We sell drives and motors to people who build small machines and robots, and we need a 200 W AC servo motor for our 200 V drive. It goes in the middle of the range. Buyers compare prices, but they also notice rough running and poor positioning. Plan for 100,000 a year from a contract maker.

It has to give 0.64 N m all day at 3000 rpm, 2.23 N m in bursts, and reach 6500 rpm. The drive supplies 1.4 A rms continuously and 6.9 A at the crest. The shaft must take 245 N sideways at the middle of its free length and 98 N along it. We want 23-bit absolute position, and the turn count must survive a power cut on the 3.6 V battery in the cabinet. Data is RS-485 on a 5 V supply. No brake on this one.

It must drop into existing machines: 60 mm square flange, 50 h7 pilot 3 mm high, four M4 screws on a 70 mm circle, and an 11 h6 shaft ending 30 mm in front of the mounting face, with a 4 x 4 x 20 key and an M4 end thread 8 mm deep. Keep it within 75 mm behind the mounting face, the cable outlets within 50 mm of the shaft's centre line, and the mass under 0.9 kg. Customers' screws and hex keys must reach the flange from behind. Short leads end in Mini Universal Mate-N-Lok plugs, four ways for power and nine for the encoder. It should be IP65 except at the shaft opening and the plugs, but some customers bolt it to a gearbox, so oil mustn't get in along the shaft. Assume it's bolted to a 250 mm square, 6 mm aluminium plate in 40 °C air.

# The design

**What the ratings ask for**

0.64 N m at 3000 rpm is 201 W. The current is fixed by the drive, so the winding must give at least 0.64 / 1.4 = 0.46 N m per ampere rms. At 6500 rpm its own voltage must still stay under 200 V. These two demands pull the turn count in opposite directions.

The side load acts 15 mm in front of the mounting face. The length limit of 75 mm has to hold a seal, two bearings, the winding and an encoder, so length decides the layout.

**Nesting the bearings inside the winding**

The plain layout puts everything in a row. I nest instead. The coils' front insulators reach forward to z = 10.7 mm, into a cored ring round the front bearing, which ends at 14.8 mm. At the rear, the bearing's retainer starts at 39.5 mm, inside the ring of insulators, and the bearing sits in the 40 mm bore of the link board, whose phase socket ends at 45.8 mm. In a row, the motor would grow by 4.1 + 6.3 = 10.4 mm, from 67.5 to 77.9 mm, and miss the limit.

**Twelve separate teeth**

The stator has twelve teeth, the rotor ten poles. A one-piece stator is simpler to stack, but a winding needle needs a lane between neighbouring coils. Here the finished coils stand only 0.6 mm apart, with paper in that gap. I therefore wind each tooth in the open and slide the twelve together by round-headed tongues in their yokes.

Each coil has 97 turns of 0.335 mm wire, four coils in series per phase. I estimate a flux linkage of 46 mWb per phase with warm magnets.

- Rated torque: 1.5 x 5 x 0.046 x 1.4 x 1.414 = 0.68 N m.
- Voltage at 6500 rpm: 3,403 rad/s x 0.046 x 1.732 / 1.414 = 192 V.

Ten turns fewer per coil would give 0.61 N m, which is too little. Ten more would give 211 V, which is too much.

At 6500 rpm the field alternates at 542 Hz, so the iron is 0.35 mm M270-35A sheet. A motor takes 600 stator sheets, or 60 million a year. The stamping die interlocks them into whole teeth, so nobody handles single sheets.

**Smooth running**

Twelve teeth and ten poles cog 60 times a turn, every 6°. Two rows of magnets set 3° apart oppose each other's main cogging wave. Both rotor packs use the same sheets: the second is turned over on the same tool pins, and that sets the 3°.

The magnets are 2.5 mm thick in the middle and 1 mm at the edges, for a smoother flux wave. At 6500 rpm a 1.3 g magnet pulls outward with 0.0013 x 0.0178 x 681² = 11 N on 82 mm² of bond, or 0.13 MPa. Glass tape holds it a second time and leaves 0.4 mm of air to the stator.

**Shaft and bearings**

The bearing centres are 36.2 mm apart and the side load acts 24.3 mm ahead of the front one. The front bearing takes 245 x 60.5 / 36.2 = 409 N, the rear 164 N. Bending where the 11 mm shaft meets its shoulder is 245 x 12.3 / 131 = 23 MPa. The corner's notch at most doubles that to 46 MPa, and C45 bears about 250 MPa in rotating bending.

The front 6202 slides in its seat under a 60 N wave washer. The rear 6000 is fixed, because it sits beside the encoder, and the shaft's growth with heat then goes forward. A steel retainer clamps its outer ring with about 750 N. With a thrust of 98 N added to the washer's 60 N, its equivalent load is 0.56 x 164 + 1.57 x 158 = 340 N. At a rating of about 4.6 kN that is 14,000 h at 3000 rpm. The front one, at about 7.65 kN, gives 36,000 h.

A lip seal with its lip facing outward is there to keep gearbox oil out. It runs on a 14.9 mm track, which the 15 mm bearing slides over in assembly.

**Getting the heat to the flange**

A phase has about 24.8 m of wire and 4.9 ohms cold, so the copper makes 3 x 1.4² x 4.9 = 29 W, and about a third more when hot. The housing is shrunk on the ring of teeth, with heat-conducting resin in the joint, and carries the heat to the flange. At 100,000 a year, housing and rear bracket are die-cast in A380, then machined at their seats, spigots, holes and threads. The cast corner reliefs leave a flat seat for each M4 head and a straight way for the key.

**Reading 23 bits**

A magnetic sensor with one period a turn is cheaper, but would have to divide that period by 8.4 million. A reflective glass disc with 512 periods needs only 14 bits of interpolation: 512 x 16,384 = 8,388,608 counts.

The disc is bonded to an aluminium hub and centred to 3 µm with the shaft turning. At the 14.3 mm track radius that is still 43 arcseconds, while one count is 0.15. Resolution is therefore much finer than accuracy. A ring magnet in the hub and two latches on the board count turns on the battery. One latch couldn't tell forward from backward, so the second sits a quarter turn from it. The optical sensor has no RS-485 output, so a controller on the board's rear face joins angle and turn count, and a driver beside it sends them.

**Cables out of the top**

The power outlet is a moulded lid that closes over finished wiring. Wiring through a closed box would hide the earth screw and the phase plug. The lead comes with a TPU grommet moulded on, whose block sits behind the lid's front wall and takes a pull. The phases plug into the link board through a window in the housing. The earth wire has its own lug, screw and spring washer, and is longer than the phases, so it is the last to be pulled taut.

The encoder lead leaves through a cone grommet that leans 30° forward. A loop of wire inside lets the cover lift off before its plug is pulled.

O-rings seal the bracket and cover, and a flat gasket seals the power outlet. Each is squeezed by about a fifth.

**Assembly and service**

1. Wind the teeth, join them, solder on the link board, varnish, and shrink the housing on.
2. Fit the rear bearing and retainer in the bracket while both lie open.
3. Build the rotor, press on the front bearing and then the bracket. Press on the encoder hub with the shaft's tip on an anvil, so that the force passes no bearing.
4. Lower the rotor into the housing and screw down the bracket.
5. Wire and close the power outlet.
6. Fit the encoder, centre its disc, fit the board and close the cover.

For service, the cover comes off with four screws and the encoder board with three.

**Check against the brief**

- 0.64 N m continuous: 0.68 N m estimated, before seal drag and iron loss. These may take 0.04 N m at most, which is to be worked out and tested. If they take more, the coils need more turns, and 6500 rpm then needs a weakened field.
- 2.23 N m peak: missed, by my estimate. The straight sum gives 2.38 N m, but the teeth saturate and I expect about 2.2. To be tested. The stack must grow into the spare 7.5 mm of length, with fewer turns for the same 46 mWb, so that the current saturates the teeth less. How far is to be worked out; it adds mass.
- 6500 rpm: 192 V of the 200 V is used up, so this is a speed for light loads. To be tested. At 20 °C instead of 82 °C the magnets are about 7% stronger and make 192 x 1.07 = 205 V, which is too much. Cold, the speed is missed unless the drive weakens the field: can yours?
- Shaft loads: met for the shaft itself, at 46 MPa of about 250 MPa; the castings and screws are to be load-tested. The rear bearing's 14,000 h under full load all the time is the weak spot, mostly through thrust, which makes 248 of its 340 N. How many hours do you need? For more, that bearing must be larger.
- 23 bits and turn count: the 23 bits are met in the count. Accuracy, battery counting, RS-485 data and smooth running are to be tested.
- Flange, pilot, screw circle, shaft, key, end thread and plugs: met as drawn, at 60 mm, 50 h7 x 3 mm, four M4 on 70 mm, 11 h6 x 30 mm, 4 x 4 x 20, M4 x 8 mm, and four and nine ways. There is no brake. Tool access: met, with 4.0 mm from each hole's axis to the casting where an M4 head needs 3.5 mm, but the power lead has to be held aside for one upper screw.
- Length: met, 67.5 mm of 75 mm. Outlet height: met, 42.6 mm of 50 mm.
- Mass: 0.75 kg estimated, to be weighed. Iron, magnets, copper, shaft and housing add about 18 g per millimetre of stack, so all 7.5 mm would bring it to 0.89 kg, barely under the limit. The longer motor has to be weighed too.
- IP65 and oil at the shaft: to be tested. The seal's track must first be hardened, to at least 55 HRC for its 5.1 m/s at 6500 rpm, which isn't in the model yet.
- Heat: I expect about 82 °C at the frame on the stated plate, against about 85 °C for the encoder's parts. That is tight, and the encoder's own 0.5 W comes on top: its temperature must be worked out before release, and parts with a higher rating chosen if it passes 85 °C. The winding has no temperature sensor, so the drive's overload trip must protect it. To be tested. Bare metal at 82 °C burns a hand, so the label carries a hot-surface sign, and the manual must call for a guard.
- Price: not costed; the contract maker has to quote for it before release. The many stamped and moulded parts suit the volume, but some mould shut-offs will wear and need upkeep.

The longer stack and the hardened track aren't in the model that follows. The release waits for them, and for your answers about the drive and the bearing's hours.

design.py (build123d, millimetres) builds the pieces and their assembly, and ends with product, the parts list, where each made piece names the folder of its shop programs. Its other words: bodies: what moves as one, the first standing still; joins: how the copies of a body hold; joints: a tree, each at 0 in the pose drawn; flexible: thin and springy; cables: drawn only; order: each copy with the way it comes from, and how far; show: about six seconds of the product at work; stands: false if it is held, hung or bolted down; mounted: what a wall, door or bench holds; part_of: the larger machine; in_place: wound, tied or threaded where it sits; carries: the load of its use; yearly: how many are made in a year; spec: the ratings, loads, sizes and flows of such a product; drives: what moves each axis; tolerances: datums, sizes and fits that matter, by piece. Part 1 of 2:

FILE: design.py
"""AC servo motor: 200 W, 200 V, 3000 rpm, 60 mm flange, 12 teeth and 10 poles, 23-bit optical encoder, flying leads."""
import math

from build123d import *


# Motor frame: z runs along the shaft from the mounting face to the rear, y is up. Sizes that end in _Z are places along it.

# Flange: the 60 mm servo face, pilot 50 h7, four holes for M4 on PCD 70
FLANGE, FLANGE_T, FLANGE_R = 60, 6.5, 5
PILOT_D, PILOT_H, MOUTH_D = 49.99, 3, 18
MOUNT_PCD, MOUNT_HOLE, MOUNT_SINK = 70, 4.5, 4.9
LEAD_IN, EDGE, ROOT_R = 0.5, 0.3, 0.6  # chamfers; inside corners of castings and mouldings
BLEND_R = 0.5  # from the flange's back into the corner reliefs; it leaves a flat seat for the head of an ISO 4762 M4

# Housing
HOUSING_L, CAST_DRAFT = 49, 0.7
RELIEF, RELIEF_R, LOBE_R = 20.5, 5, 3  # corner reliefs: distance from the axis, hollow radius, crest radius
SEAL_OD, SEAL_W, SEAL_Z = 24, 5, -1.8
WAVE_OD, WAVE_ID, WAVE_T, WAVE_H, WAVE_Z = 34.6, 29, 0.4, 1.6, 2.2
FRONT_BORE, FRONT_RACE, FRONT_OD, FRONT_W = 15, 21.4, 35, 11  # bearing 6202
FRONT_Z = WAVE_Z + WAVE_H
FRONT_HUB_D, FRONT_HUB_Z, COLLAR_Z = 38, 13.8, FRONT_Z + FRONT_W
WELL_D, WELL_Z, WELL_DRAFT, WELL_R = 53.8, 2.5, 2, 1.5  # cored ring round the bearing hub, which the coils' ends enter
COIL_ROOM_D, SPIGOT_BORE, SPIGOT_BORE_Z = 55, 56.2, 35.8
SEAT_Y, SEAT_W, SEAT_Z = 29.4, 31.4, 26.7  # flat under the power outlet
WINDOW_W, WINDOW_L, WINDOW_R = 12.4, 4, 1.6  # way for the phase plug
EARTH_X, EARTH_Z, EARTH_FOOT_D, EARTH_BOSS_H, EARTH_TURN = 6.3, 39.3, 6.3, 3, 8
BRACKET_SCREW_R, BRACKET_SCREW_A, BRACKET_THREAD_L, BRACKET_DRILL_L = 31, 58, 7, 8.5
DOWEL_D, DOWEL_L, DOWEL_R, DOWEL_A, DOWEL_HOLE_L = 2, 6, 30.1, 25, 4  # m6 in H7; it clocks the bracket
PLAY, SLIP, TIGHT, LIGHT = 0.1, 0.03, 0.04, 0.02  # on diameter: loose fits, spigots, pressed cores, light press fits
JOURNAL_OVER, SEAT_OVER = 0.002, 0.01  # j5 journals and H7 seats; the bearings are 6 um tight on the shaft, and keep 3 um (6000) and 6 um (6202) of clearance
CLEAR = {2: 2.4, 2.5: 2.9, 3: 3.4}  # clearance holes, ISO 273
PITCH = {2: 0.4, 2.5: 0.45, 3: 0.5, 4: 0.7}

# Stator: twelve wound teeth; x is radial in a tooth's own frame
TEETH, TOOTH_A, STATOR_OD, STATOR_BORE = 12, 15, 56, 39
SHRINK_OVER = 0.05  # the ring of teeth over the housing's bore; 0.02 is left at full heat
SHEET, SHEETS, STACK_Z = 0.35, 50, 17.4
LOCK_D, LOCK_H = 1, 0.2  # half-sheared pegs, by which the die stacks the sheets into packs
STACK_L = SHEET * SHEETS
STACK_MID_Z, STACK_END_Z = STACK_Z + STACK_L / 2, STACK_Z + STACK_L
TOOTH_W, SHOE_W, SHOE_X, YOKE_X, SLOT_R = 4.4, 7.6, 20.3, 24.9, 0.3
TONGUE_D, TONGUE_R, TONGUE_OUT, TONGUE_ROOT = 1.1, 26.9, 0.5, 0.15  # a round head on a neck, which can't leave its groove sideways
TOOTH_LOCKS = [(21.5, 0), (26.3, 3), (26.3, -3)]
PEG_D, PEG_H, PEG_X = 1.5, 1.4, 26
CLOCK_D, CLOCK_L, CLOCK_R, CLOCK_A, CLOCK_Z = 1.5, 3, 27.4, 105, STACK_END_Z - 1  # a pin in the housing's wall runs in the groove of a tooth's back
LINER_T, LINER_LAP, FLAP_LAP, FLAP_EAR, FLAP_GAP = 0.13, 2, 2, 4.5, 0.01  # paper: past the iron, flap over flap, the outer flap past the iron
SADDLE_R, CHEEK_T, CHEEK_W, CHEEK_H = 0.5, 0.8, 9.6, 5.7  # insulator: edge of the coil's bed, inner cheek
SADDLE_H = LINER_LAP + SADDLE_R
INSULATOR_H, INSULATOR_W, INSULATOR_R, FRONT_CHEEK_R, FOOT_H = 6.7, 11.6, 27.3, 26.4, 1.5  # outer cheek
COIL_GAP, COIL_PLAY = 0.31, 0.03  # to the slot's middle, with both flaps in it; to the liner
PIN_D, PIN_L, PIN_DEPTH, PIN_X, PIN_SPAN = 0.8, 6, 4.2, 26, 4
KNURL_H, KNURL_L = 0.1, 1.5  # the ribs by which a coil pin bites into its hole
COIL_WIRE, PIN_NOTCH_W, PIN_NOTCH_H = 0.38, 2, 1.6  # wire over its enamel; room for its turns round a pin
LINK_OD, LINK_ID, LINK_T, LINK_HOLE = 54.8, 40, 1.2, 1
LINK_Z = STACK_END_Z + INSULATOR_H
PHASE_PITCH, PHASE_Y, HEADER_W, HEADER_L, HEADER_H, HEADER_Y = 3.81, 21.6, 11, 6.2, 3, 26.8  # socket for U, V and W: its tails, its body, its mouth
NOSE_W, NOSE_T, NOSE_L, CONTACT_D, PHASE_PLUG_Y = 9.8, 2.2, 4, 0.8, 33  # its plug, which ends above the housing
WINDOW_Z = LINK_Z + LINK_T + HEADER_H / 2
BAND_T, BAND_W = 0.25, 10  # paper between the bare pins and the housing

# Rotor
POLES, SKEW, CORE_D, RIB_W, RIB_H = 10, 3, 33, 0.8, 0.5
MAGNET_T, MAGNET_EDGE, MAGNET_ARC, WRAP_T = 2.5, 1, 32.6, 0.1
MAGNET_L = STACK_L / 2
PACK_SHEETS = SHEETS // 2 + 1  # the die gauges a pack to half a sheet, so it is always longer than its magnets
CORE_Z, CORE_END_Z = STACK_MID_Z - PACK_SHEETS * SHEET, STACK_MID_Z + PACK_SHEETS * SHEET
BALANCE_D, BALANCE_T, BALANCE_HOLE, BALANCE_PCD = 36, 1.5, 3, 27
STACK_HOLE, STACK_PCD = 2, 22  # for the pins of the press tool

# Shaft: 11 h6 with an M4 end thread
SHAFT_D, SHAFT_OUT, SHOULDER_Z, SHOULDER_R = 11, 30, -2.7, 0.8
TRACK_D, TRACK_LEAD_D, TRACK_LEAD_A = 14.9, 13, 30  # the seal's track, 15 h11 to DIN 3760, which the bearing clears, and its lead-in to ISO 6194-1
END_THREAD, END_THREAD_L, END_DRILL_L, END_SINK = 4, 8, 10.5, 4.4
KEY_W, KEY_L, KEYWAY_W, KEY_DEPTH, KEY_Z, KEY_A = 4, 20, 3.98, 2.5, -16.5, -22  # DIN 6885 A in a P9 keyway, on the far side
COLLAR_D, CORE_SEAT_D, NECK_D, TAIL_D, TAIL_Z = 19.5, 16, 13, 8, 55.5
SEAT_SPARE = 1.5  # the rear balance ring keeps its seat on a core that is so much too long
NECK_Z = CORE_END_Z + BALANCE_T + SEAT_SPARE + LEAD_IN
TAIL_THREAD_L, TAIL_DRILL_L = 7, 9

# Rear bracket
BRACKET_Z, EAR_Z, NOTCH_R = 53, 51, 3.2  # rear face, seats of the screw heads, room round them
BRACKET_INSET = FLANGE / 2 - SEAT_Y
NOTCH_Y, NOTCH_CORNER = 12.3, 4  # where a screw's notch ends on the side face, and its radius
REAR_BORE, REAR_RACE, REAR_OD, REAR_W, REAR_Z = 10, 15.1, 26, 8, 41.5  # bearing 6000
REAR_END_Z = REAR_Z + REAR_W
REAR_HUB_Z = REAR_Z + 0.2  # the narrowest bearing still stands proud, so the retainer bears on its ring
REAR_HUB_D, REAR_RELIEF_D, REAR_RELIEF, BAFFLE_D, FLOOR_Z = 30.5, 23, 0.4, 14, 51.5
SPIGOT_Z, SPIGOT_ID, BOSS_D, BOSS_DRAFT = 46.5, 51.6, 5.4, 3
BRACKET_RING, BRACKET_CORD, BRACKET_GROOVE_D, BRACKET_GROOVE_W = 54.5, 1, 54.6, 1.3
COVER_SPIGOT_D, COVER_SPIGOT_Z, RECESS_D = 51.3, 56.6, 46
COVER_RING, COVER_CORD, COVER_GROOVE_D, COVER_GROOVE_W, COVER_GROOVE_Z = 49, 1.5, 49.3, 2, 53.6
RETAINER_T, RETAINER_OD, RETAINER_SCREW_R, RETAINER_THREAD = 2, 38, 16, 2
GUIDE_D, GUIDE_H, GUIDE_A = 2.5, 1.2, (195, 315)  # two reamed holes take the retainer's pegs from the front and the holder's from the rear

# Encoder
HUB_FLANGE_D, HUB_FLANGE_T, HUB_BORE_Z, HUB_SCREW_Z, HUB_TOP_Z = 20, 1.2, 56, 57.5, 59
DISC_OD, DISC_ID, DISC_T, DISC_Z, TRACK_R = 33, 14, 1, 57, 14.3
TURN_MAGNET_D, TURN_MAGNET_BORE, TURN_MAGNET_T = 12, 6, 2
HOLDER_D, HOLDER_WALL, POST_D, HEAD_HOLE = 44.8, 1.2, 4.8, 4.6  # the ring leaves room in the bracket's recess for its gate's vestige
HOLDER_HOLE = HUB_FLANGE_D + 1  # the holder goes on over the hub
BOARD_D, BOARD_T, BOARD_Z, BOARD_HOLE, BOARD_SCREW_R, BOARD_SCREW_A = 46, 1.2, 60.5, 2.2, 19.8, 30
BOARD_BOSS_Z = 45.6
BOARD_PEG_D, BOARD_PEG_H, BOARD_PEG_R, PEG_POST_D = 2, 1.8, 20.6, 3.2
SENSOR_W, SENSOR_T = 5, 0.9
LATCH_R, DRIVER_XY = 9, (9, -9)  # on the board's rear face; the latches stand outside the turn magnet's rim, where its field is radial
SOCKET_W, SOCKET_L, SOCKET_H, SOCKET_Y, WAYS = 9, 4.3, 2.9, 13.5, 7  # JST SH, 1 mm pitch
ENCODER_A, SLACK_R, SLACK_Z = -120, 5.2, 64.2  # the socket faces away from the outlet, and the wires' loop lets the cover lift off

# Encoder cover and its outlet
BODY_L, COVER_WALL, COVER_INSET, COVER_DRAFT, MOULD_DRAFT = 67.5, 2, 0.7, 1.5, 1
COVER_BORE, NOTCH_Z, LUG_Z, LUG_X, LUG_Y = 51.7, 56, 57.5, 12, 22.8
COVER_SCREW_R, COVER_SCREW_A, COVER_SINK_D, LOBE_CORE_D = 30, 32, 4.9, 4
TOWER_W, TOWER_Y, TOWER_Z, TOWER_TILT = 21, 33.8, 58.4, 30  # the middle of the cap's seat, which leans forward
CAP_L, CAP_T, CAP_BOSS_W, CAP_BOSS_H, CAP_SCREW_SPAN = 12, 2.5, 10, 1.2, 15.4
CAP_PILOT, PILOT_BANDS_Y = 1.75, (26.6, 29.6, 31.7, 35)  # for the tapping screws
TOWER_CORE_W, TOWER_CORE_Y, TOWER_CORE_WEB = 3.6, 33, 2.2  # cores from the front and from the rear, and where they stop short of the pilots
GROMMET_D, GROMMET_L, GROMMET_CONE, GROMMET_SQUEEZE = 10, 3, TOWER_TILT + 1.5, 0.5

# Power outlet
BOX_W, BOX_FRONT_Z, BOX_REAR_Z, BOX_H, BOX_WALL, BOX_R = 30.8, 28.8, 51, 12.4, 1.6, 1
BOX_EAVE, BOX_ROOF_W, BOX_ROOF_Z, BOX_REAR_EAVE = 7.2, 25, 42.5, 6.4
BOX_SCREW_X, BOX_SCREW_Z, BOX_SCREW_SEAT, BOX_NOTCH_W = 12.5, (35.5, 46.6), 6.2, 5
ARCH_W, ARCH_R, ARCH_A, ARCH_T = 15.6, 6, 18, 1.8  # the grommet's face
DIMPLE_D, DIMPLE_Z = 2, 33.5  # in the roof
GASKET_T, GASKET_SET = 1, 0.8  # free, squeezed
STUD_D, STUD_H, STUD_THREAD_L, STUD_DRILL_L = 4.2, 2, 3.8, 4.7  # cast round the blind screw holes; the outlet seats on them, which sets the squeeze
DAM_Z, DAM_T = 47.4, 1  # a rib that presses the gasket between the window and the bracket's seam
BOX_Y = SEAT_Y + GASKET_SET
GATE_W, GATE_R, BUSH_SQUEEZE = 12.6, 5.1, 0.3  # the notch in the front wall, which rides down over the grommet's neck
ANCHOR_W, ANCHOR_L, SLEEVE_L = 16.4, 4.6, 2.2  # the grommet's block behind that wall; where it and the sleeve end, from the outlet's front
ANCHOR_Z = BOX_FRONT_Z + ANCHOR_L

# Leads, plugs and labels
SLEEVE_D, SLEEVE_Y, ENCODER_LEAD_D = 8.5, 35.3, 5.5
SLEEVE_H = SLEEVE_Y - BOX_Y
WIRE_D, WIRE_LANE, SIGNAL_D = 1.4, 1.9, 0.7
TERMINAL_D, TERMINAL_T, TERMINAL_L, BARREL_D, BARREL_L = 5.5, 0.6, 7.2, 2.4, 3.6  # earth lug
WASHER_OD, WASHER_ID, WASHER_T = 6.2, 3.6, 0.8  # spring washer DIN 127 B
PLUG_PITCH, PLUG_RIM, PLUG_BODY_L, PLUG_L = 4.14, 1.5, 13, 23.7  # Mini Universal Mate-N-Lok
LOOP_A, PLUG_BACK, POWER_TURN, ENCODER_TURN = 30, 94, (-18, 43, 100), (-8, 29, 104)
LABEL_L, LABEL_W, LABEL_T, LABEL_Z, LABEL_Y = 35, 14, 0.1, 24.7, -0.7

BASE = (Align.CENTER, Align.CENTER, Align.MIN)
HANG = (Align.CENTER, Align.CENTER, Align.MAX)


def slope(degrees):
    return math.tan(math.radians(degrees))


def polar(radius, degrees):
    return radius * math.cos(math.radians(degrees)), radius * math.sin(math.radians(degrees))


def circle_of(radius, count, start=0):
    return [polar(radius, start + k * 360 / count) for k in range(count)]


MOUNT_HOLES = circle_of(MOUNT_PCD / 2, 4, 45)
BRACKET_SCREWS = circle_of(BRACKET_SCREW_R, 4, BRACKET_SCREW_A)
COVER_SCREWS = circle_of(COVER_SCREW_R, 4, COVER_SCREW_A)
RETAINER_SCREWS = circle_of(RETAINER_SCREW_R, 3)
BOARD_SCREWS = circle_of(BOARD_SCREW_R, 3, BOARD_SCREW_A)
BOX_SCREWS = [(side * BOX_SCREW_X, z) for z in BOX_SCREW_Z for side in (1, -1)]
CAP_SCREWS = [(side * CAP_SCREW_SPAN / 2, 0) for side in (1, -1)]
TOWER_FOOT_Y = TOWER_Y - (TOWER_Z - BRACKET_Z) * slope(TOWER_TILT)
DOWEL = polar(DOWEL_R, DOWEL_A)
TOOTH_ANGLES = [TOOTH_A + k * 360 / TEETH for k in range(TEETH)]
GUIDES = [polar(RETAINER_SCREW_R, a) for a in GUIDE_A]
HOLDER_GUIDES = [polar(RETAINER_SCREW_R, a - ENCODER_A) for a in GUIDE_A]
BOARD_PEGS = [polar(BOARD_PEG_R, a) for a in GUIDE_A]
# A coil ends on the middle pin of its tooth. It starts on the side away from its twin, which leaves room for the phase socket.
START_R, START_A = math.hypot(PIN_X, PIN_SPAN), math.degrees(math.atan2(PIN_SPAN, PIN_X))
START_ANGLES = [a - (-1) ** k * START_A for k, a in enumerate(TOOTH_ANGLES)]
COIL_PINS = [pin for start, end in zip(START_ANGLES, TOOTH_ANGLES) for pin in (polar(START_R, start), polar(PIN_X, end))]
PHASE_PINS = [(side * PHASE_PITCH, PHASE_Y) for side in (1, 0, -1)]
LEAD_WIRES = [k * WIRE_LANE for k in (1.5, 0.5, -0.5, -1.5)]  # U, V, W and earth, side by side
# Half a skew off the poles: with the second pack turned over on the same pins, its ribs stand a whole skew from the first's
STACK_HOLES = circle_of(STACK_PCD / 2, POLES // 2, SKEW / 2)
CORE_LOCKS = circle_of(STACK_PCD / 2, POLES // 2, SKEW / 2 + 360 / POLES)
TRACK_Z = SHOULDER_Z + (TRACK_D - TRACK_LEAD_D) / 2 / slope(TRACK_LEAD_A)

MOTOR = Plane((0, 0, FLANGE / 2), x_dir=(-1, 0, 0), z_dir=(0, 1, 0))  # the motor frame in the product
SEAT = Plane((0, SEAT_Y, 0), x_dir=(-1, 0, 0), z_dir=(0, 1, 0))  # the power outlet's seat; its y runs to the rear
TOWER = Plane((0, TOWER_Y, TOWER_Z), x_dir=(-1, 0, 0), z_dir=(0, *polar(1, -TOWER_TILT)))  # the outlet cap's seat
CLOCK = Plane((*polar(CLOCK_R, CLOCK_A), CLOCK_Z), z_dir=(*polar(1, CLOCK_A), 0))  # the tip of the stator's pin


def profile(*points, plane=Plane.XZ):
    """A closed outline; on the default plane, a half section of (radius, z) points."""
    with BuildSketch(plane) as sketch:
        with BuildLine():
            Polyline(*points, close=True)
        make_face()
    return sketch.sketch


def drafted(sketch, high, angle):
    """A level outline drawn up along z; its sides lean in by the angle."""
    with BuildPart() as prisms:
        for face in sketch.faces():
            with BuildPart() as prism:
                extrude(face, amount=high, dir=(0, 0, 1))
                draft(prism.faces().filter_by(Plane.XY, reverse=True), Plane.XY.offset(face.center().Z), angle)
    return prisms.part


def level_face(shape, z):
    """The largest flat face at a height."""
    return shape.faces().filter_by(Plane.XY).filter_by_position(Axis.Z, z - 0.01, z + 0.01).sort_by(SortBy.AREA)[-1]


def body_outline(z, inset):
    """The square with four relieved corners that housing, bracket and cover share."""
    across, between = FLANGE - 2 * inset, 2 * (RELIEF - inset)
    with BuildSketch(Plane.XY.offset(z)) as sketch:
        Rectangle(across, between)
        Rectangle(between, across)
        fillet([v for v in sketch.vertices() if max(abs(v.X), abs(v.Y)) > RELIEF + 1], LOBE_R - inset)
        fillet([v for v in sketch.vertices() if max(abs(v.X), abs(v.Y)) < RELIEF + 1], RELIEF_R + inset)
    return sketch.sketch


def screw_notches(z):
    """Room for the heads of the four bracket screws, open to the outside."""
    size, inner = 4 * NOTCH_R, BRACKET_SCREWS[0][1] - NOTCH_R
    with BuildSketch(Plane.XY.offset(z)) as sketch:
        with PolarLocations(0, 4), Locations((NOTCH_Y + size / 2, inner + size / 2)):
            RectangleRounded(size, size, NOTCH_CORNER)
    return sketch.sketch


# ---- Frame

def flange_blend():
    """The rounded root between the flange's back and the four corner reliefs."""
    with BuildPart() as blend:
        with Locations((0, 0, FLANGE_T)):
            Box(2 * FLANGE, 2 * FLANGE, BLEND_R, align=HANG)
        add(drafted(body_outline(FLANGE_T, FLANGE_T * slope(CAST_DRAFT)), 2 * BLEND_R, CAST_DRAFT))
        fillet(level_face(blend, FLANGE_T).inner_wires()[0].edges(), BLEND_R)
        with BuildSketch():
            RectangleRounded(FLANGE - EDGE, FLANGE - EDGE, FLANGE_R)
        extrude(amount=2 * FLANGE_T, taper=CAST_DRAFT, mode=Mode.INTERSECT)
    return blend.part


def housing_body():
    """Flange, pilot and tapered body, with the flat seat of the power outlet."""
    with BuildPart() as body:
        with BuildSketch():
            RectangleRounded(FLANGE, FLANGE, FLANGE_R)
        extrude(amount=FLANGE_T, taper=CAST_DRAFT)
        add(drafted(body_outline(FLANGE_T, FLANGE_T * slope(CAST_DRAFT)), HOUSING_L - FLANGE_T, CAST_DRAFT))
        add(flange_blend())
        Cylinder(PILOT_D / 2, PILOT_H, align=HANG)
        with Locations(SEAT.location * Pos(0, SEAT_Z)):
            Box(SEAT_W, HOUSING_L, FLANGE_T, align=(Align.CENTER, Align.MIN, Align.MIN), mode=Mode.SUBTRACT)
        # Earth boss and the outlet's four studs
        with BuildSketch(SEAT):
            with Locations((-EARTH_X, EARTH_Z)):
                Circle(EARTH_FOOT_D / 2)
        extrude(amount=EARTH_BOSS_H, taper=BOSS_DRAFT)
        with BuildSketch(SEAT):
            with Locations(*BOX_SCREWS):
                Circle(STUD_D / 2)
        extrude(amount=STUD_H, taper=BOSS_DRAFT)
    return body.part


def housing_well(top):
    """Half section of the cored ring round the front bearing's hub"""
    down, up = ((FRONT_HUB_Z - z) * slope(WELL_DRAFT) for z in (WELL_Z, top))
    with BuildSketch(Plane.XZ) as well:
        Polygon((FRONT_HUB_D / 2 + up, top), (FRONT_HUB_D / 2 + down, WELL_Z), (WELL_D / 2 - down, WELL_Z), (WELL_D / 2 - up, top), align=None)
        fillet(well.vertices().group_by(Axis.Y)[0], WELL_R)
    return well.sketch


def make_housing():
    mouth, seal, bearing, bore, spigot = MOUTH_D / 2, SEAL_OD / 2, (FRONT_OD + SEAT_OVER) / 2, STATOR_OD / 2, SPIGOT_BORE / 2
    with BuildPart() as housing:
        add(housing_body())
        chamfer(level_face(housing, 0).outer_wire().edges(), EDGE)
        chamfer(housing.faces().sort_by(Axis.Z)[0].edges(), LEAD_IN)
        # Seats of seal, bearing, stator and bracket
        revolve(profile(
            (0, -PILOT_H), (mouth, -PILOT_H), (mouth, SEAL_Z), (seal, SEAL_Z), (seal, WAVE_Z - EDGE), (seal + EDGE, WAVE_Z),
            (bearing, WAVE_Z), (bearing, FRONT_HUB_Z - LEAD_IN), (bearing + LEAD_IN, FRONT_HUB_Z), (COIL_ROOM_D / 2, FRONT_HUB_Z),
            (COIL_ROOM_D / 2, STACK_Z), (bore, STACK_Z), (bore, SPIGOT_BORE_Z - LEAD_IN), (spigot, SPIGOT_BORE_Z),
            (spigot, HOUSING_L - EDGE), (spigot + EDGE, HOUSING_L), (0, HOUSING_L)), mode=Mode.SUBTRACT)
        revolve(housing_well(FRONT_HUB_Z), mode=Mode.SUBTRACT)
        with Locations(*MOUNT_HOLES), Locations(Rot(180, 0, 0)):
            CounterSinkHole(MOUNT_HOLE / 2, MOUNT_SINK / 2, FLANGE_T, 90)
        # The plug's window, tapped holes, and the holes of the two pins
        with BuildSketch(SEAT):
            with Locations((0, WINDOW_Z)):
                RectangleRounded(WINDOW_W, WINDOW_L, WINDOW_R)
        extrude(amount=-WINDOW_L, mode=Mode.SUBTRACT)
        with Locations(CLOCK):
            Cylinder(CLOCK_D / 2, 2 * CLOCK_L, align=BASE, mode=Mode.SUBTRACT)
        with Locations(Plane.XY.offset(HOUSING_L)):
            with Locations(*BRACKET_SCREWS):
                CounterSinkHole(3 / 2, CLEAR[3] / 2, BRACKET_THREAD_L, 90)
                Hole((3 - PITCH[3]) / 2, BRACKET_DRILL_L)
            with Locations(DOWEL):
                CounterSinkHole(DOWEL_D / 2, DOWEL_D / 2 + EDGE, DOWEL_HOLE_L, 90)
        with Locations(SEAT.offset(STUD_H)), Locations(*BOX_SCREWS):
            Hole(2 / 2, STUD_THREAD_L)
            Hole((2 - PITCH[2]) / 2, STUD_DRILL_L)
        with Locations(SEAT), Locations((-EARTH_X, EARTH_Z)):
            Hole(3 / 2, FLANGE_T)
    return housing.part


def bracket_bosses(top):
    """The rear bearing's hub, which ends at top, and the bosses that are tied to it"""
    with BuildPart() as bosses:
        with BuildSketch(Plane.XY.offset(top), mode=Mode.PRIVATE) as hub:
            slim = (REAR_HUB_Z - top) * slope(BOSS_DRAFT)
            Circle(REAR_HUB_D / 2 - slim)
            with Locations(*RETAINER_SCREWS, *GUIDES):
                Circle(BOSS_D / 2 - slim)
            fillet([v for v in hub.vertices() if abs(math.hypot(v.X, v.Y) + slim - REAR_HUB_D / 2) < 0.01], WELL_R + slim)
        add(drafted(hub.sketch, HOUSING_L - top, -BOSS_DRAFT))
        with BuildSketch(Plane.XY.offset(BOARD_BOSS_Z), mode=Mode.PRIVATE) as ribs:
            with PolarLocations(BOARD_SCREW_R - BOSS_D / 2, 3, BOARD_SCREW_A):
                SlotCenterToCenter(BOSS_D, BOSS_D)
        add(drafted(ribs.sketch, HOUSING_L - BOARD_BOSS_Z, -BOSS_DRAFT))
        with Locations((0, 0, HOUSING_L)):
            Cylinder(SPIGOT_ID / 2, 1, align=BASE)
        fillet(level_face(bosses, HOUSING_L).inner_wires()[0].edges(), ROOT_R)
    return bosses.part


def make_rear_bracket():
    spigot, groove, seat = (SPIGOT_BORE - SLIP) / 2, BRACKET_GROOVE_D / 2, (REAR_OD + SEAT_OVER) / 2
    rim, ring = COVER_SPIGOT_D / 2, COVER_GROOVE_D / 2
    with BuildPart() as bracket:
        add(drafted(body_outline(HOUSING_L, BRACKET_INSET), BRACKET_Z - HOUSING_L, COVER_DRAFT))
        add(drafted(screw_notches(EAR_Z), BRACKET_Z - EAR_Z, -BOSS_DRAFT), mode=Mode.SUBTRACT)
        add(bracket_bosses(REAR_HUB_Z))
        # Spigots for housing and cover, each with its O-ring groove
        revolve(profile(
            (SPIGOT_ID / 2, SPIGOT_Z), (spigot - EDGE, SPIGOT_Z), (spigot, SPIGOT_Z + EDGE), (spigot, HOUSING_L - BRACKET_GROOVE_W),
            (groove, HOUSING_L - BRACKET_GROOVE_W), (groove, HOUSING_L), (SPIGOT_ID / 2 - EDGE, HOUSING_L)))
        fillet(level_face(bracket, HOUSING_L).outer_wire().edge(), ROOT_R)
        revolve(profile(
            (0, BRACKET_Z), (rim, BRACKET_Z), (rim, COVER_GROOVE_Z), (ring, COVER_GROOVE_Z), (ring, COVER_GROOVE_Z + COVER_GROOVE_W),
            (rim, COVER_GROOVE_Z + COVER_GROOVE_W), (rim, COVER_SPIGOT_Z - EDGE), (rim - EDGE, COVER_SPIGOT_Z), (0, COVER_SPIGOT_Z)))
        # Bearing seat, grease baffle and the encoder's recess
        revolve(profile(
            (0, REAR_HUB_Z), (seat + EDGE, REAR_HUB_Z), (seat, REAR_HUB_Z + EDGE), (seat, REAR_END_Z), (REAR_RELIEF_D / 2, REAR_END_Z),
            (REAR_RELIEF_D / 2, REAR_END_Z + REAR_RELIEF), (BAFFLE_D / 2, REAR_END_Z + REAR_RELIEF), (BAFFLE_D / 2, FLOOR_Z),
            (RECESS_D / 2, FLOOR_Z), (RECESS_D / 2, COVER_SPIGOT_Z - EDGE), (RECESS_D / 2 + EDGE, COVER_SPIGOT_Z),
            (0, COVER_SPIGOT_Z)), mode=Mode.SUBTRACT)
        for places, d in ((BRACKET_SCREWS, CLEAR[3]), (RETAINER_SCREWS, CLEAR[RETAINER_THREAD]), (COVER_SCREWS, 2.5), (BOARD_SCREWS, 2), ([DOWEL], DOWEL_D + SLIP), (GUIDES, GUIDE_D)):
            with Locations(*places):
                Hole(d / 2, BRACKET_Z)
        with Locations(Plane.XY.offset(FLOOR_Z)), Locations(*GUIDES):
            Cone(GUIDE_D / 2, GUIDE_D / 2 + EDGE, EDGE, align=HANG, mode=Mode.SUBTRACT)
    return bracket.part


def make_bearing_retainer():
    """Clamps the rear bearing's outer ring with 750 N, its screws at 0.1 N m; two half-sheared pegs locate it on the bracket"""
    with BuildPart() as retainer:
        Cylinder(RETAINER_OD / 2, RETAINER_T, align=BASE)
        Hole(REAR_RELIEF_D / 2)
        with Locations(*RETAINER_SCREWS):
            Hole(RETAINER_THREAD / 2)
        with Locations(*GUIDES):
            Cylinder((GUIDE_D - 2 * PLAY) / 2, RETAINER_T + GUIDE_H, align=BASE)
            Cylinder((GUIDE_D - 2 * PLAY) / 2, GUIDE_H, align=BASE, mode=Mode.SUBTRACT)
    return retainer.part


# ---- Stator

def lamination(sketch, locks, last):
    """A sheet whose pegs are tight in the pits of the next. A pack's last sheet is pierced instead, which parts the packs in the die."""
    with BuildPart() as sheet:
        extrude(sketch, amount=SHEET)
        with Locations(*locks):
            if last:
                Hole(LOCK_D / 2)
            else:
                Cylinder((LOCK_D + LIGHT) / 2, SHEET + LOCK_H, align=BASE)
                Cylinder(LOCK_D / 2, LOCK_H, align=BASE, mode=Mode.SUBTRACT)
    return sheet.part


def tooth_outline():
    """One tooth with its share of the yoke. Its tongue slides into its neighbour's groove along the shaft, and holds the ring closed"""
    half, far = 180 / TEETH, STATOR_OD
    side = [(STATOR_BORE / 4, SHOE_W / 2), (SHOE_X, SHOE_W / 2), (SHOE_X, TOOTH_W / 2), (YOKE_X, TOOTH_W / 2), (YOKE_X, YOKE_X * slope(half)), polar(far, half)]
    tongue, groove = (Vector(TONGUE_R, TONGUE_OUT).rotate(Axis.Z, a) for a in (half, -half))
    with BuildSketch() as tooth:
        Polygon(*[(x, -y) for x, y in side], *reversed(side), align=None)
        fillet([v for v in tooth.vertices() if abs(abs(v.Y) - TOOTH_W / 2) < 0.01], SLOT_R)
        Circle((STATOR_OD + SHRINK_OVER) / 2, mode=Mode.INTERSECT)
        Circle(STATOR_BORE / 2, mode=Mode.SUBTRACT)
        with Locations(tongue):
            Circle((TONGUE_D - SLIP) / 2)
        with Locations(groove):
            Circle(TONGUE_D / 2, mode=Mode.SUBTRACT)
        fillet([v for v in tooth.vertices() if abs(abs(v.Y) - v.X * slope(half)) < 0.001 and abs(math.hypot(v.X, v.Y) - TONGUE_R) < TONGUE_D / 2], TONGUE_ROOT)
        with Locations((PEG_X, 0)):
            Circle(PEG_D / 2, mode=Mode.SUBTRACT)
        with Locations((CLOCK_R - PLAY, 0)):
            RectangleRounded(CLOCK_L, CLOCK_D + 2 * PLAY, EDGE / 2, align=(Align.MIN, Align.CENTER), mode=Mode.SUBTRACT)
    return tooth.sketch


def make_stator_lamination():
    return lamination(tooth_outline(), TOOTH_LOCKS, last=False)


def make_stator_end_lamination():
    return lamination(tooth_outline(), TOOTH_LOCKS, last=True)


def insulator_body(cheek_r):
    """End cap of a tooth: a saddle for the wire between two cheeks. The saddle lifts the end turns clear of the iron, and the liners lap it"""
    inner, outer = SHOE_X, YOKE_X
    with BuildPart() as insulator:
        with Locations(((inner + outer) / 2, 0)):
            Box(outer - inner + CHEEK_T, TOOTH_W, SADDLE_H, align=BASE)
        fillet(insulator.edges().filter_by(Axis.X).group_by(Axis.Z)[-1], SADDLE_R)
        for radius, high in ((cheek_r, INSULATOR_H), (INSULATOR_R, FOOT_H)):
            with BuildSketch():
                with Locations((outer, 0)):
                    Rectangle(INSULATOR_W, INSULATOR_W, align=(Align.MIN, Align.CENTER))
                Circle(radius, mode=Mode.INTERSECT)
            extrude(amount=high, taper=CAST_DRAFT)
        with BuildSketch():
            with Locations((inner - CHEEK_T / 2, 0)):
                Rectangle(CHEEK_T, CHEEK_W)
        extrude(amount=CHEEK_H, taper=CAST_DRAFT)
        with Locations((PEG_X, 0)):
            Cone((PEG_D - EDGE) / 2, (PEG_D - PLAY - SLIP) / 2, PEG_H, align=HANG)
    return insulator.part


def make_tooth_insulator():
    """At the rear end; two of its three holes take the coil's pins"""
    with BuildPart() as insulator:
        add(insulator_body(INSULATOR_R))
        with Locations((PIN_X, 0, INSULATOR_H)), GridLocations(0, PIN_SPAN, 1, 3):
            Hole((PIN_D - SEAT_OVER) / 2, PIN_DEPTH)
            Box(PIN_SPAN, PIN_NOTCH_W, PIN_NOTCH_H, align=HANG, mode=Mode.SUBTRACT)
    return insulator.part


def make_front_insulator():
    """Its thinner cheek enters the housing's cored ring"""
    return insulator_body(FRONT_CHEEK_R)


def slot_side(x, gap):
    """The point at x that lies a gap short of the slot's middle plane."""
    return x, x * slope(180 / TEETH) - gap / math.cos(math.pi / TEETH)


def make_slot_liner():
    """Paper right round a coil's side: its two flaps are folded over each other after winding, and the outer one runs on between the end turns.
    From wire to iron it is 2.1 mm round its ends and 3.5 mm through the flaps; two papers at least part the phases. Its middle is at z = 0"""
    y, t = TOOTH_W / 2, LINER_T
    shoe, yoke, tip = SHOE_X + t, YOKE_X - t, SHOE_X + t + FLAP_LAP
    outer, inner = (FLAP_GAP, FLAP_GAP + t), (2 * FLAP_GAP + t, 2 * (FLAP_GAP + t))
    with BuildPart() as liner:
        with BuildSketch() as wrap:
            Polygon((SHOE_X, y), (YOKE_X, y), slot_side(YOKE_X, outer[0]), slot_side(shoe, outer[0]), slot_side(shoe, outer[1]), slot_side(yoke, outer[1]),
                    (yoke, y + t), (shoe, y + t), slot_side(shoe, inner[1]), slot_side(tip, inner[1]), slot_side(tip, inner[0]), slot_side(SHOE_X, inner[0]), align=None)
            fillet(wrap.vertices().group_by(Axis.Y)[1], SLOT_R - t)
            fillet(wrap.vertices().group_by(Axis.Y)[0], SLOT_R)
        extrude(amount=STACK_L / 2 + LINER_LAP, both=True)
        with BuildSketch():
            Polygon(slot_side(yoke, outer[0]), slot_side(shoe, outer[0]), slot_side(shoe, outer[1]), slot_side(yoke, outer[1]), align=None)
        extrude(amount=STACK_L / 2 + FLAP_EAR, both=True)
    return liner.part


def winding(start_y):
    """97 turns of 0.335 mm wire in layers, deeper toward the yoke; its middle is at z = 0"""
    wide, long = TOOTH_W + 2 * (LINER_T + COIL_PLAY), STACK_L + 2 * SADDLE_H
    with BuildPart() as coil:
        for x in (SHOE_X + LINER_T + COIL_PLAY, YOKE_X - LINER_T - COIL_PLAY):
            build = slot_side(x, COIL_GAP)[1] - wide / 2
            with BuildSketch(Plane.YZ.offset(x)):
                RectangleRounded(wide + 2 * build, long + 2 * build - 2 * COIL_GAP, SADDLE_R + build)
        loft(ruled=True)
        with BuildSketch(Plane.YZ):
            RectangleRounded(wide, long, SADDLE_R)
        extrude(amount=YOKE_X, mode=Mode.SUBTRACT)
        # Start and end of the wire, each laid twice round its pin
        with Locations((PIN_X, 0, STACK_L / 2 + INSULATOR_H - PIN_NOTCH_H + COIL_WIRE)), Locations((0, start_y), (0, 0)):
            Cylinder(COIL_WIRE / 2, 2 * PIN_D, rotation=(0, -90, 0), align=BASE)
            Cylinder(PIN_D / 2 + COIL_WIRE, 2 * COIL_WIRE)
            Cylinder(PIN_D / 2, 2 * COIL_WIRE, mode=Mode.SUBTRACT)
    return coil.part


def make_coil():
    return winding(-PIN_SPAN)


def make_twin_coil():
    """The other coil of a pair: wound the same way round, but begun on the other side."""
    return winding(PIN_SPAN)


def make_link_board():
    """Joins the twelve coils in star"""
    with BuildPart() as board:
        with BuildSketch():
            Circle(LINK_OD / 2)
            Circle(LINK_ID / 2, mode=Mode.SUBTRACT)
            with Locations(*COIL_PINS, *PHASE_PINS):
                Circle(LINK_HOLE / 2, mode=Mode.SUBTRACT)
        extrude(amount=LINK_T)
    return board.part


def phase_nose(over):
    """Section of the phase plug's nose at the socket's mouth; a cut corner keys it."""
    with BuildSketch(Plane((0, HEADER_Y, HEADER_H / 2), x_dir=(1, 0, 0), z_dir=(0, 1, 0))) as nose:
        Rectangle(NOSE_W + over, NOSE_T)
        chamfer(nose.vertices().group_by(Axis.X)[-1].sort_by(Axis.Y)[0], PIN_D)
        with GridLocations(PHASE_PITCH, 0, 3, 1):
            Circle(CONTACT_D / 2, mode=Mode.SUBTRACT)
    return nose.sketch


def make_phase_socket():
    """Shrouded side-entry header; it stands on the link board, with its mouth under the housing's window"""
    with BuildPart() as socket:
        with Locations((0, HEADER_Y)):
            Box(HEADER_W, HEADER_L, HEADER_H, align=(Align.CENTER, Align.MAX, Align.MIN))
        extrude(phase_nose(0), amount=-NOSE_L, mode=Mode.SUBTRACT)
        with Locations(*PHASE_PINS):
            Cylinder(CONTACT_D / 2, LINK_T, align=HANG)
    return socket.part


def make_phase_plug():
    """Crimp housing, pushed down through the window by its upper end"""
    with BuildPart() as plug:
        with BuildSketch(Plane((0, HEADER_Y, HEADER_H / 2), x_dir=(1, 0, 0), z_dir=(0, 1, 0))):
            RectangleRounded(HEADER_W - LEAD_IN, HEADER_H - EDGE, LEAD_IN)
        extrude(amount=PHASE_PLUG_Y - HEADER_Y)
        extrude(phase_nose(TIGHT), amount=-NOSE_L)
        with Locations(Plane((0, PHASE_PLUG_Y, HEADER_H / 2), x_dir=(1, 0, 0), z_dir=(0, 1, 0))), GridLocations(PHASE_PITCH, 0, 3, 1):
            Hole(WIRE_D / 2, WIRE_D)
    return plug.part


def make_insulating_band():
    """Lines the housing round the link board, with a notch for the phase plug"""
    with BuildPart() as band:
        Cylinder(SPIGOT_BORE / 2, BAND_W, align=BASE)
        Hole(SPIGOT_BORE / 2 - BAND_T)
        with Locations((0, SPIGOT_BORE / 2, WINDOW_Z - WINDOW_L / 2 - SPIGOT_BORE_Z)):
            Box(WINDOW_W - LEAD_IN, WINDOW_L, BAND_W, align=BASE, mode=Mode.SUBTRACT)
    return band.part


# ---- Rotor

def make_shaft():
    end, track, front, collar = SHAFT_D / 2, TRACK_D / 2, (FRONT_BORE + JOURNAL_OVER) / 2, (COLLAR_D + TIGHT) / 2
    core, neck, rear, tail = (CORE_SEAT_D + TIGHT) / 2, NECK_D / 2, (REAR_BORE + JOURNAL_OVER) / 2, (TAIL_D + LIGHT) / 2
    step = REAR_END_Z - EDGE  # short of the bearing's face, so that the hub clamps the inner ring
    with BuildPart() as shaft:
        revolve(profile(
            (0, -SHAFT_OUT), (end - LEAD_IN, -SHAFT_OUT), (end, LEAD_IN - SHAFT_OUT), (end, SHOULDER_Z), (TRACK_LEAD_D / 2, SHOULDER_Z),
            (track, TRACK_Z), (track, FRONT_Z - LEAD_IN), (front, FRONT_Z), (front, COLLAR_Z), (collar - EDGE, COLLAR_Z), (collar, COLLAR_Z + LEAD_IN),
            (collar, CORE_Z), (core, CORE_Z), (core, NECK_Z - LEAD_IN), (core - EDGE, NECK_Z), (neck, NECK_Z), (neck, REAR_Z), (rear, REAR_Z),
            (rear, step - EDGE), (rear - EDGE, step), (tail, step), (tail, TAIL_Z - LEAD_IN), (tail - EDGE, TAIL_Z), (0, TAIL_Z)))
        fillet(shaft.edges().filter_by(GeomType.CIRCLE).filter_by_position(Axis.Z, SHOULDER_Z - 0.01, SHOULDER_Z + 0.01).sort_by(SortBy.RADIUS)[0], SHOULDER_R)
        with Locations(Plane((0, 0, -SHAFT_OUT), z_dir=(0, 0, -1))):
            CounterSinkHole(END_THREAD / 2, END_SINK / 2, END_THREAD_L, 60)
            Hole((END_THREAD - PITCH[END_THREAD]) / 2, END_DRILL_L)
        # Thread for the encoder hub's screw
        with Locations((0, 0, TAIL_Z)):
            CounterSinkHole(3 / 2, CLEAR[3] / 2, TAIL_THREAD_L, 60)
            Hole((3 - PITCH[3]) / 2, TAIL_DRILL_L)
        # Keyway, DIN 6885
        with BuildSketch(Plane.YZ.offset(end - KEY_DEPTH)):
            with Locations((0, KEY_Z)):
                SlotOverall(KEY_L, KEYWAY_W, rotation=90)
        extrude(amount=KEY_DEPTH, mode=Mode.SUBTRACT)
    return shaft.part


def core_outline():
    """Ten ribs space the magnets"""
    with BuildSketch() as core:
        Circle(CORE_D / 2)
        with PolarLocations(CORE_D / 2, POLES, 180 / POLES):
            RectangleRounded(2 * RIB_H, RIB_W, RIB_W / 4)
        Circle(CORE_SEAT_D / 2, mode=Mode.SUBTRACT)
        with Locations(*STACK_HOLES):
            Circle(STACK_HOLE / 2, mode=Mode.SUBTRACT)
    return core.sketch


def make_rotor_lamination():
    return lamination(core_outline(), CORE_LOCKS, last=False)


def make_rotor_end_lamination():
    return lamination(core_outline(), CORE_LOCKS, last=True)


def make_magnet():
    """Thickest in the middle, for a smooth flux wave"""
    r, half = CORE_D / 2, MAGNET_ARC / 2
    with BuildPart() as magnet:
        with BuildSketch():
            with BuildLine():
                bed = ThreePointArc(polar(r + SLIP / 2, -half), (r + SLIP / 2, 0), polar(r + SLIP / 2, half))
                crown = ThreePointArc(polar(r + MAGNET_EDGE, -half), (r + MAGNET_T, 0), polar(r + MAGNET_EDGE, half))
                Line(bed @ 0, crown @ 0)
                Line(bed @ 1, crown @ 1)
            make_face()
        extrude(amount=MAGNET_L, dir=(0, 0, 1))
    return magnet.part


def make_magnet_wrap():
    """Resin-bonded glass tape"""
    with BuildPart() as wrap:
        Cylinder(CORE_D / 2 + MAGNET_T + WRAP_T, STACK_L, align=BASE)
        Hole(CORE_D / 2 + MAGNET_T)
    return wrap.part


def balance_disc(bore):
    """Seats on the core's steel, clear of the magnets; its holes take balancing putty"""
    with BuildPart() as ring:
        Cylinder(BALANCE_D / 2, BALANCE_T, align=BASE)
        Hole(bore / 2)
        with PolarLocations(BALANCE_PCD / 2, POLES):
            Hole(BALANCE_HOLE / 2)
    return ring.part


def make_balance_ring():
    return balance_disc(CORE_SEAT_D)


def make_front_balance_ring():
    """Goes on the shaft's collar from the front, so it never passes the knurl."""
    return balance_disc(COLLAR_D)


# ---- Encoder

def make_encoder_hub():
    """Pressed on the shaft's tail, where it holds 4 N m cold and 2.5 N m at 100 C; it clamps the rear bearing's inner ring"""
    bore, sleeve, flange, spigot = TAIL_D / 2, NECK_D / 2, HUB_FLANGE_D / 2, (DISC_ID - PLAY) / 2
    with BuildPart() as hub:
        revolve(profile(
            (0, HUB_BORE_Z), (bore, HUB_BORE_Z), (bore, REAR_END_Z + EDGE), (bore + EDGE, REAR_END_Z), (sleeve, REAR_END_Z),
            (sleeve, DISC_Z - HUB_FLANGE_T), (flange, DISC_Z - HUB_FLANGE_T), (flange, DISC_Z), (spigot, DISC_Z),
            (spigot, HUB_TOP_Z - EDGE), (spigot - EDGE, HUB_TOP_Z), (0, HUB_TOP_Z)))
        with Locations((0, 0, HUB_TOP_Z)):
            CounterBoreHole(CLEAR[3] / 2, (TURN_MAGNET_D + PLAY) / 2, HUB_TOP_Z - HUB_SCREW_Z)
    return hub.part


def make_code_disc():
    """Glued on when the hub is fast on the shaft, and centred to 3 um (43 arcseconds) under a camera while the shaft turns"""
    with BuildPart() as disc:
        Cylinder(DISC_OD / 2, DISC_T, align=BASE)
        Hole(DISC_ID / 2)
    return disc.part


def make_turn_magnet():
    """Magnetised across; two latches on the board count its turns, also without the supply"""
    with BuildPart() as magnet:
        Cylinder(TURN_MAGNET_D / 2, TURN_MAGNET_T, align=BASE)
        Hole(TURN_MAGNET_BORE / 2)
    return magnet.part


def guide_peg(d, high):
    """A moulded peg with its lead-in, for a hole of d."""
    with BuildPart() as peg:
        revolve(profile((0, 0), ((d - SLIP) / 2, 0), ((d - SLIP) / 2, high - LEAD_IN), (d / 2 - EDGE, high), (0, high)))
    return peg.part

def make_encoder_holder():
    """Dust ring with posts for the board. Two pegs locate it in the bracket, and two more locate the board on it"""
    high, lean = BOARD_Z - FLOOR_Z, (BOARD_Z - FLOOR_Z) * slope(MOULD_DRAFT)
    outer, inner = HOLDER_D / 2, HOLDER_D / 2 - HOLDER_WALL - lean
    with BuildPart() as holder:
        revolve(profile((HOLDER_HOLE / 2, 0), (outer, 0), (outer - lean, high), (inner + lean, high), (inner, HOLDER_WALL), (HOLDER_HOLE / 2, HOLDER_WALL)))
        with BuildSketch():
            with PolarLocations(BOARD_SCREW_R + EDGE, 3, BOARD_SCREW_A):
                Circle(POST_D / 2 + EDGE)
            with Locations(*BOARD_PEGS):
                Circle(PEG_POST_D / 2)
        extrude(amount=high, taper=MOULD_DRAFT)
        fillet(level_face(holder, HOLDER_WALL).outer_wire().edges(), ROOT_R)
        with Locations(Plane.XY.offset(high)), Locations(*BOARD_PEGS):
            add(guide_peg(BOARD_PEG_D, BOARD_PEG_H))
        with Locations(*HOLDER_GUIDES):
            add(guide_peg(GUIDE_D, 2 * GUIDE_H), rotation=(180, 0, 0))
        with Locations(*BOARD_SCREWS):
            Cone(CLEAR[2] / 2, CLEAR[2] / 2 + lean, high, align=BASE, mode=Mode.SUBTRACT)
        with Locations(*RETAINER_SCREWS):
            Hole(HEAD_HOLE / 2)
    return holder.part


def make_encoder_board():
    """Reads the disc and sends the angle by RS-485. It is finished and tested before it is fitted, and lifts off after three screws"""
    with BuildPart() as board:
        Cylinder(BOARD_D / 2, BOARD_T, align=BASE)
        with Locations(*BOARD_SCREWS):
            Hole(BOARD_HOLE / 2)
        with Locations(*BOARD_PEGS):
            Hole(BOARD_PEG_D / 2)
    return board.part


def make_photo_sensor():
    """Reflective: it carries its own LED, 1.6 mm above the disc, and may stand 0.2 mm off the track"""
    with BuildPart() as sensor:
        Box(SENSOR_W, SENSOR_W, SENSOR_T, align=HANG)
    return sensor.part


def make_chip(wide, long, high):
    """Controller, line driver or turn latch, on the board's rear face"""
    with BuildPart() as chip:
        Box(wide, long, high, align=BASE)
    return chip.part


def make_board_socket():
    """Side-entry header; its mouth is at y = 0 and lies off centre, which keys the plug"""
    with BuildPart() as socket:
        Box(SOCKET_W, SOCKET_L, SOCKET_H, align=(Align.CENTER, Align.MAX, Align.MIN))
        with Locations((0, 0, SOCKET_H - EDGE)):
            Box(SOCKET_W - 1, 2 * (SOCKET_L - 1), SOCKET_H - 1, align=HANG, mode=Mode.SUBTRACT)
    return socket.part


def make_board_plug():
    """The housing is drawn at the section of its nose"""
    with BuildPart() as plug:
        with Locations((0, 1 - SOCKET_L, SOCKET_H - EDGE)):
            Box(SOCKET_W - 1 + TIGHT, SOCKET_L + 1, SOCKET_H - 1, align=(Align.CENTER, Align.MIN, Align.MAX))
        with Locations(Plane(plug.faces().sort_by(Axis.Y)[-1].center(), x_dir=(1, 0, 0), z_dir=(0, 1, 0))), GridLocations(1, 0, WAYS, 1):
            Hole(SIGNAL_D / 2, 1)
    return plug.part


# ---- Cover and outlets

def cover_room():
    """Room for the encoder, and cores in the lobes"""
    with BuildPart() as room:
        with BuildSketch(Plane.XY.offset(BRACKET_Z)):
            Circle(COVER_BORE / 2)
            with PolarLocations(COVER_SCREW_R, 4, BRACKET_SCREW_A):
                Circle(LOBE_CORE_D / 2)
        extrude(amount=BODY_L - BRACKET_Z - COVER_WALL, taper=MOULD_DRAFT)
        fillet(room.edges().group_by(Axis.Z)[-1], ROOT_R)
        with Locations((0, 0, BRACKET_Z)):
            Cone(COVER_BORE / 2 + EDGE, COVER_BORE / 2 - EDGE, 2 * LEAD_IN, align=BASE)  # lead-in for the O-ring
    return room.part


def gland_seat():
    """The grommet's cone, wide enough for an upright slide to leave it, and the flue for the wires under it"""
    floor, radius = TOWER.offset(-GROMMET_L), GROMMET_D / 2 - GROMMET_L * slope(GROMMET_CONE)
    foot = Plane(floor.origin - (0, CAP_L, 0), x_dir=floor.x_dir, z_dir=floor.z_dir)
    with BuildPart() as seat:
        for plane, r in ((TOWER, GROMMET_D / 2), (floor, radius), (foot, radius - CAP_L * slope(MOULD_DRAFT))):
            with BuildSketch(plane):
                Circle(r)
        loft(ruled=True)
    return seat.part


def tower_cores(rear):
    """What the mould's rear or front half takes out of the tower"""
    # The cap screws' slanted pilots are open in three bands, to the front, the rear and the front, so that they need no slanted slide
    bands = list(zip(PILOT_BANDS_Y, PILOT_BANDS_Y[1:]))
    side, start, bands = (1, BODY_L, bands[1:2]) if rear else (-1, BRACKET_Z, bands[::2])
    low, high = bands[0][0] - 2 * PLAY, TOWER_CORE_Y if rear else bands[0][1] + 2 * PLAY
    with BuildPart() as cores:
        with BuildSketch(Plane.XY.offset(start)):
            with Locations((CAP_SCREW_SPAN / 2, (low + high) / 2)):
                RectangleRounded(TOWER_CORE_W, high - low, LEAD_IN)
        extrude(amount=-side * CAP_L)
        draft(cores.faces().filter_by(Plane.XY, reverse=True), Plane.XY.offset(start), -side * MOULD_DRAFT)
        split(bisect_by=Plane(TOWER.from_local_coords((0, side * TOWER_CORE_WEB)), z_dir=TOWER.y_dir * side))
        for low, high in bands:
            with BuildPart():
                with BuildSketch(TOWER):
                    with Locations((-CAP_SCREW_SPAN / 2, side * TOWER_CORE_WEB)):
                        SlotCenterToCenter(2 * TOWER_CORE_WEB, CAP_PILOT, rotation=90)
                extrude(amount=-CAP_L)
                with Locations((0, low, TOWER_Z)):
                    Box(TOWER_W, high - low, 2 * CAP_L, align=(Align.CENTER, Align.MIN, Align.CENTER), mode=Mode.INTERSECT)
        mirror(about=Plane.YZ)
    return cores.part


def make_encoder_cover():
    deep, top = BODY_L - BRACKET_Z, FLANGE / 2 - COVER_INSET
    crest, brow = TOWER.from_local_coords((0, CAP_L / 2)), TOWER.from_local_coords((0, CAP_L / 2 + EDGE, -1))
    lug = COVER_SCREWS[1]
    with BuildPart() as cover:
        # Outlet tower
        with BuildSketch(Plane.XY.offset(BRACKET_Z)):
            Rectangle(TOWER_W + LEAD_IN, FLANGE, align=(Align.CENTER, Align.MIN))
        extrude(amount=deep, taper=MOULD_DRAFT)
        extrude(profile((RELIEF, BRACKET_Z), (TOWER_FOOT_Y, BRACKET_Z), (crest.Y, crest.Z), (brow.Y, brow.Z),
                        (top - 1, BODY_L - LEAD_IN), (RELIEF, BODY_L - LEAD_IN), plane=Plane.YZ), amount=TOWER_W, both=True, mode=Mode.INTERSECT)
        with BuildPart() as shell:
            add(drafted(body_outline(BRACKET_Z, COVER_INSET), deep, COVER_DRAFT))
            fillet(shell.faces().sort_by(Axis.Z)[-1].edges(), LEAD_IN)
        # Notches over the bracket screws, and the step down to the screw beside the tower
        add(drafted(screw_notches(BRACKET_Z), NOTCH_Z - BRACKET_Z, MOULD_DRAFT), mode=Mode.SUBTRACT)
        with BuildSketch(Plane.XY.offset(LUG_Z), mode=Mode.PRIVATE) as step:
            with Locations((-LUG_X, LUG_Y)):
                RectangleRounded(RELIEF, RELIEF, NOTCH_CORNER, align=(Align.MAX, Align.MIN))
        add(drafted(step.sketch, deep, -MOULD_DRAFT), mode=Mode.SUBTRACT)
        for hollow in (cover_room(), gland_seat(), tower_cores(rear=False), tower_cores(rear=True)):
            add(hollow, mode=Mode.SUBTRACT)
        # Screw holes, three of them sunk
        with Locations(*COVER_SCREWS):
            Hole(CLEAR[2.5] / 2, LUG_Z)
        with Locations(*[(*place, LUG_Z) for place in COVER_SCREWS if place != lug]):
            Cone(COVER_SINK_D / 2, COVER_SINK_D / 2 + deep * slope(MOULD_DRAFT), deep, align=BASE, mode=Mode.SUBTRACT)
    return cover.part


def make_outlet_cap():
    """Squeezes the grommet round the encoder lead."""
    with BuildPart() as cap:
        with BuildSketch():
            RectangleRounded(TOWER_W, CAP_L, BOX_R)
        extrude(amount=CAP_T, taper=MOULD_DRAFT)
        fillet(cap.faces().sort_by(Axis.Z)[-1].edges(), EDGE)
        with BuildSketch(Plane.XY.offset(CAP_T)):
            RectangleRounded(CAP_BOSS_W, CAP_L - 2 * LEAD_IN, BOX_R)
        extrude(amount=CAP_BOSS_H, taper=BOSS_DRAFT)
        fillet(cap.faces().sort_by(Axis.Z)[-1].edges(), EDGE)
        Cone((ENCODER_LEAD_D + EDGE) / 2, ENCODER_LEAD_D / 2 + LEAD_IN, CAP_T + CAP_BOSS_H, align=BASE, mode=Mode.SUBTRACT)
        with Locations(*CAP_SCREWS):
            Hole(CLEAR[2] / 2)
    return cap.part


def make_encoder_grommet():
    """Drawn at its free length, which stands proud of its seat: the cap wedges it shut on the lead"""
    with BuildPart() as grommet:
        Cone(GROMMET_D / 2 - GROMMET_L * slope(GROMMET_CONE), GROMMET_D / 2, GROMMET_L, align=BASE)
        extrude(grommet.faces().sort_by(Axis.Z)[-1], amount=GROMMET_SQUEEZE, taper=BOSS_DRAFT)
        Hole(ENCODER_LEAD_D / 2)
    return grommet.part


def box_plan(inset):
    with BuildSketch() as sketch:
        with Locations((0, (BOX_FRONT_Z + BOX_REAR_Z) / 2)):
            RectangleRounded(BOX_W - 2 * inset, BOX_REAR_Z - BOX_FRONT_Z - 2 * inset, BOX_R)
    return sketch.sketch


def box_body(inset):
    """The power outlet's hipped shape; with an inset, the room inside it."""
    hip, back = (BOX_H - BOX_EAVE, 0, (BOX_W - BOX_ROOF_W) / 2), (0, BOX_H - BOX_REAR_EAVE, BOX_REAR_Z - BOX_ROOF_Z)
    with BuildPart() as body:
        extrude(box_plan(inset), amount=BOX_H - inset, taper=MOULD_DRAFT)
        for side in (1, -1):
            split(bisect_by=Plane((side * BOX_ROOF_W / 2, 0, BOX_H), z_dir=(side * hip[0], 0, hip[2])).offset(-inset), keep=Keep.BOTTOM)
        split(bisect_by=Plane((0, BOX_ROOF_Z, BOX_H), z_dir=back).offset(-inset), keep=Keep.BOTTOM)
    return body.part


def box_notches(z, grow):
    """Recesses for the outlet's screws: the front pair open to the side, the rear pair to side and rear."""
    r = BOX_NOTCH_W / 2 + grow
    with BuildSketch(Plane.XY.offset(z)) as sketch:
        for y, long in zip(BOX_SCREW_Z, (2 * r, 4 * r)):
            with Locations((BOX_SCREW_X - r, y - r)):
                RectangleRounded(4 * r, long, r - BOX_R, align=Align.MIN)
        mirror(about=Plane.YZ)
    return sketch.sketch


def arch_outline(y, wide, radius, foot):
    """An arch round the sleeve, which stands at the height foot."""
    with BuildSketch(Plane.XZ.offset(-y)) as sketch:
        x, z = polar(radius, ARCH_A)
        with BuildLine():
            crown = ThreePointArc((x, SLEEVE_H + z), (0, SLEEVE_H + radius), (-x, SLEEVE_H + z))
            Polyline(crown @ 1, (-wide / 2, 0), (-wide / 2, foot - 1), (wide / 2, foot - 1), (wide / 2, 0), crown @ 0)
        make_face()
        with Locations((0, foot)):
            Rectangle(2 * wide, 2, align=(Align.CENTER, Align.MAX), mode=Mode.SUBTRACT)
    return sketch.sketch


def box_room():
    """The room for the wires, between four screw columns"""
    with BuildPart() as room:
        add(box_body(BOX_WALL))
        fillet(room.faces().sort_by(Axis.Z)[-1].edges(), ROOT_R)
        add(drafted(box_notches(0, BOX_R), BOX_H, -MOULD_DRAFT), mode=Mode.SUBTRACT)
        with BuildSketch(mode=Mode.PRIVATE) as dam:
            with Locations((0, DAM_Z)):
                Rectangle(BOX_W, DAM_T)
        add(drafted(dam.sketch, BOX_H, -MOULD_DRAFT), mode=Mode.SUBTRACT)
    return room.part


def stud_sockets():
    """They take the housing's studs"""
    with BuildPart() as sockets:
        with BuildSketch():
            with Locations(*BOX_SCREWS):
                Circle(STUD_D / 2 + PLAY)
        extrude(amount=STUD_H - GASKET_SET, taper=BOSS_DRAFT)
    return sockets.part


def box_gate():
    """The notch for the grommet's neck"""
    with BuildPart() as gate:
        extrude(arch_outline(BOX_FRONT_Z - LEAD_IN, GATE_W, GATE_R, -1), amount=BOX_WALL + 2 * LEAD_IN, dir=(0, 1, 0))
    return gate.part


def make_power_outlet():
    """A lid that goes on last, over the finished wiring. It stands on z = 0; y is the distance behind the mounting face."""
    with BuildPart() as outlet:
        add(box_body(0))
        fillet(outlet.faces().sort_by(Axis.Z)[-1].edges(), LEAD_IN)
        add(drafted(box_notches(BOX_SCREW_SEAT, 0), BOX_H, -MOULD_DRAFT), mode=Mode.SUBTRACT)
        with Locations((0, DIMPLE_Z, BOX_H)):
            Cone(DIMPLE_D / 2 - PLAY, DIMPLE_D / 2, EDGE, align=HANG, mode=Mode.SUBTRACT)
        for hollow in (box_room(), stud_sockets(), box_gate()):
            add(hollow, mode=Mode.SUBTRACT)
        with Locations(*BOX_SCREWS):
            Hole(CLEAR[2] / 2)
    return outlet.part
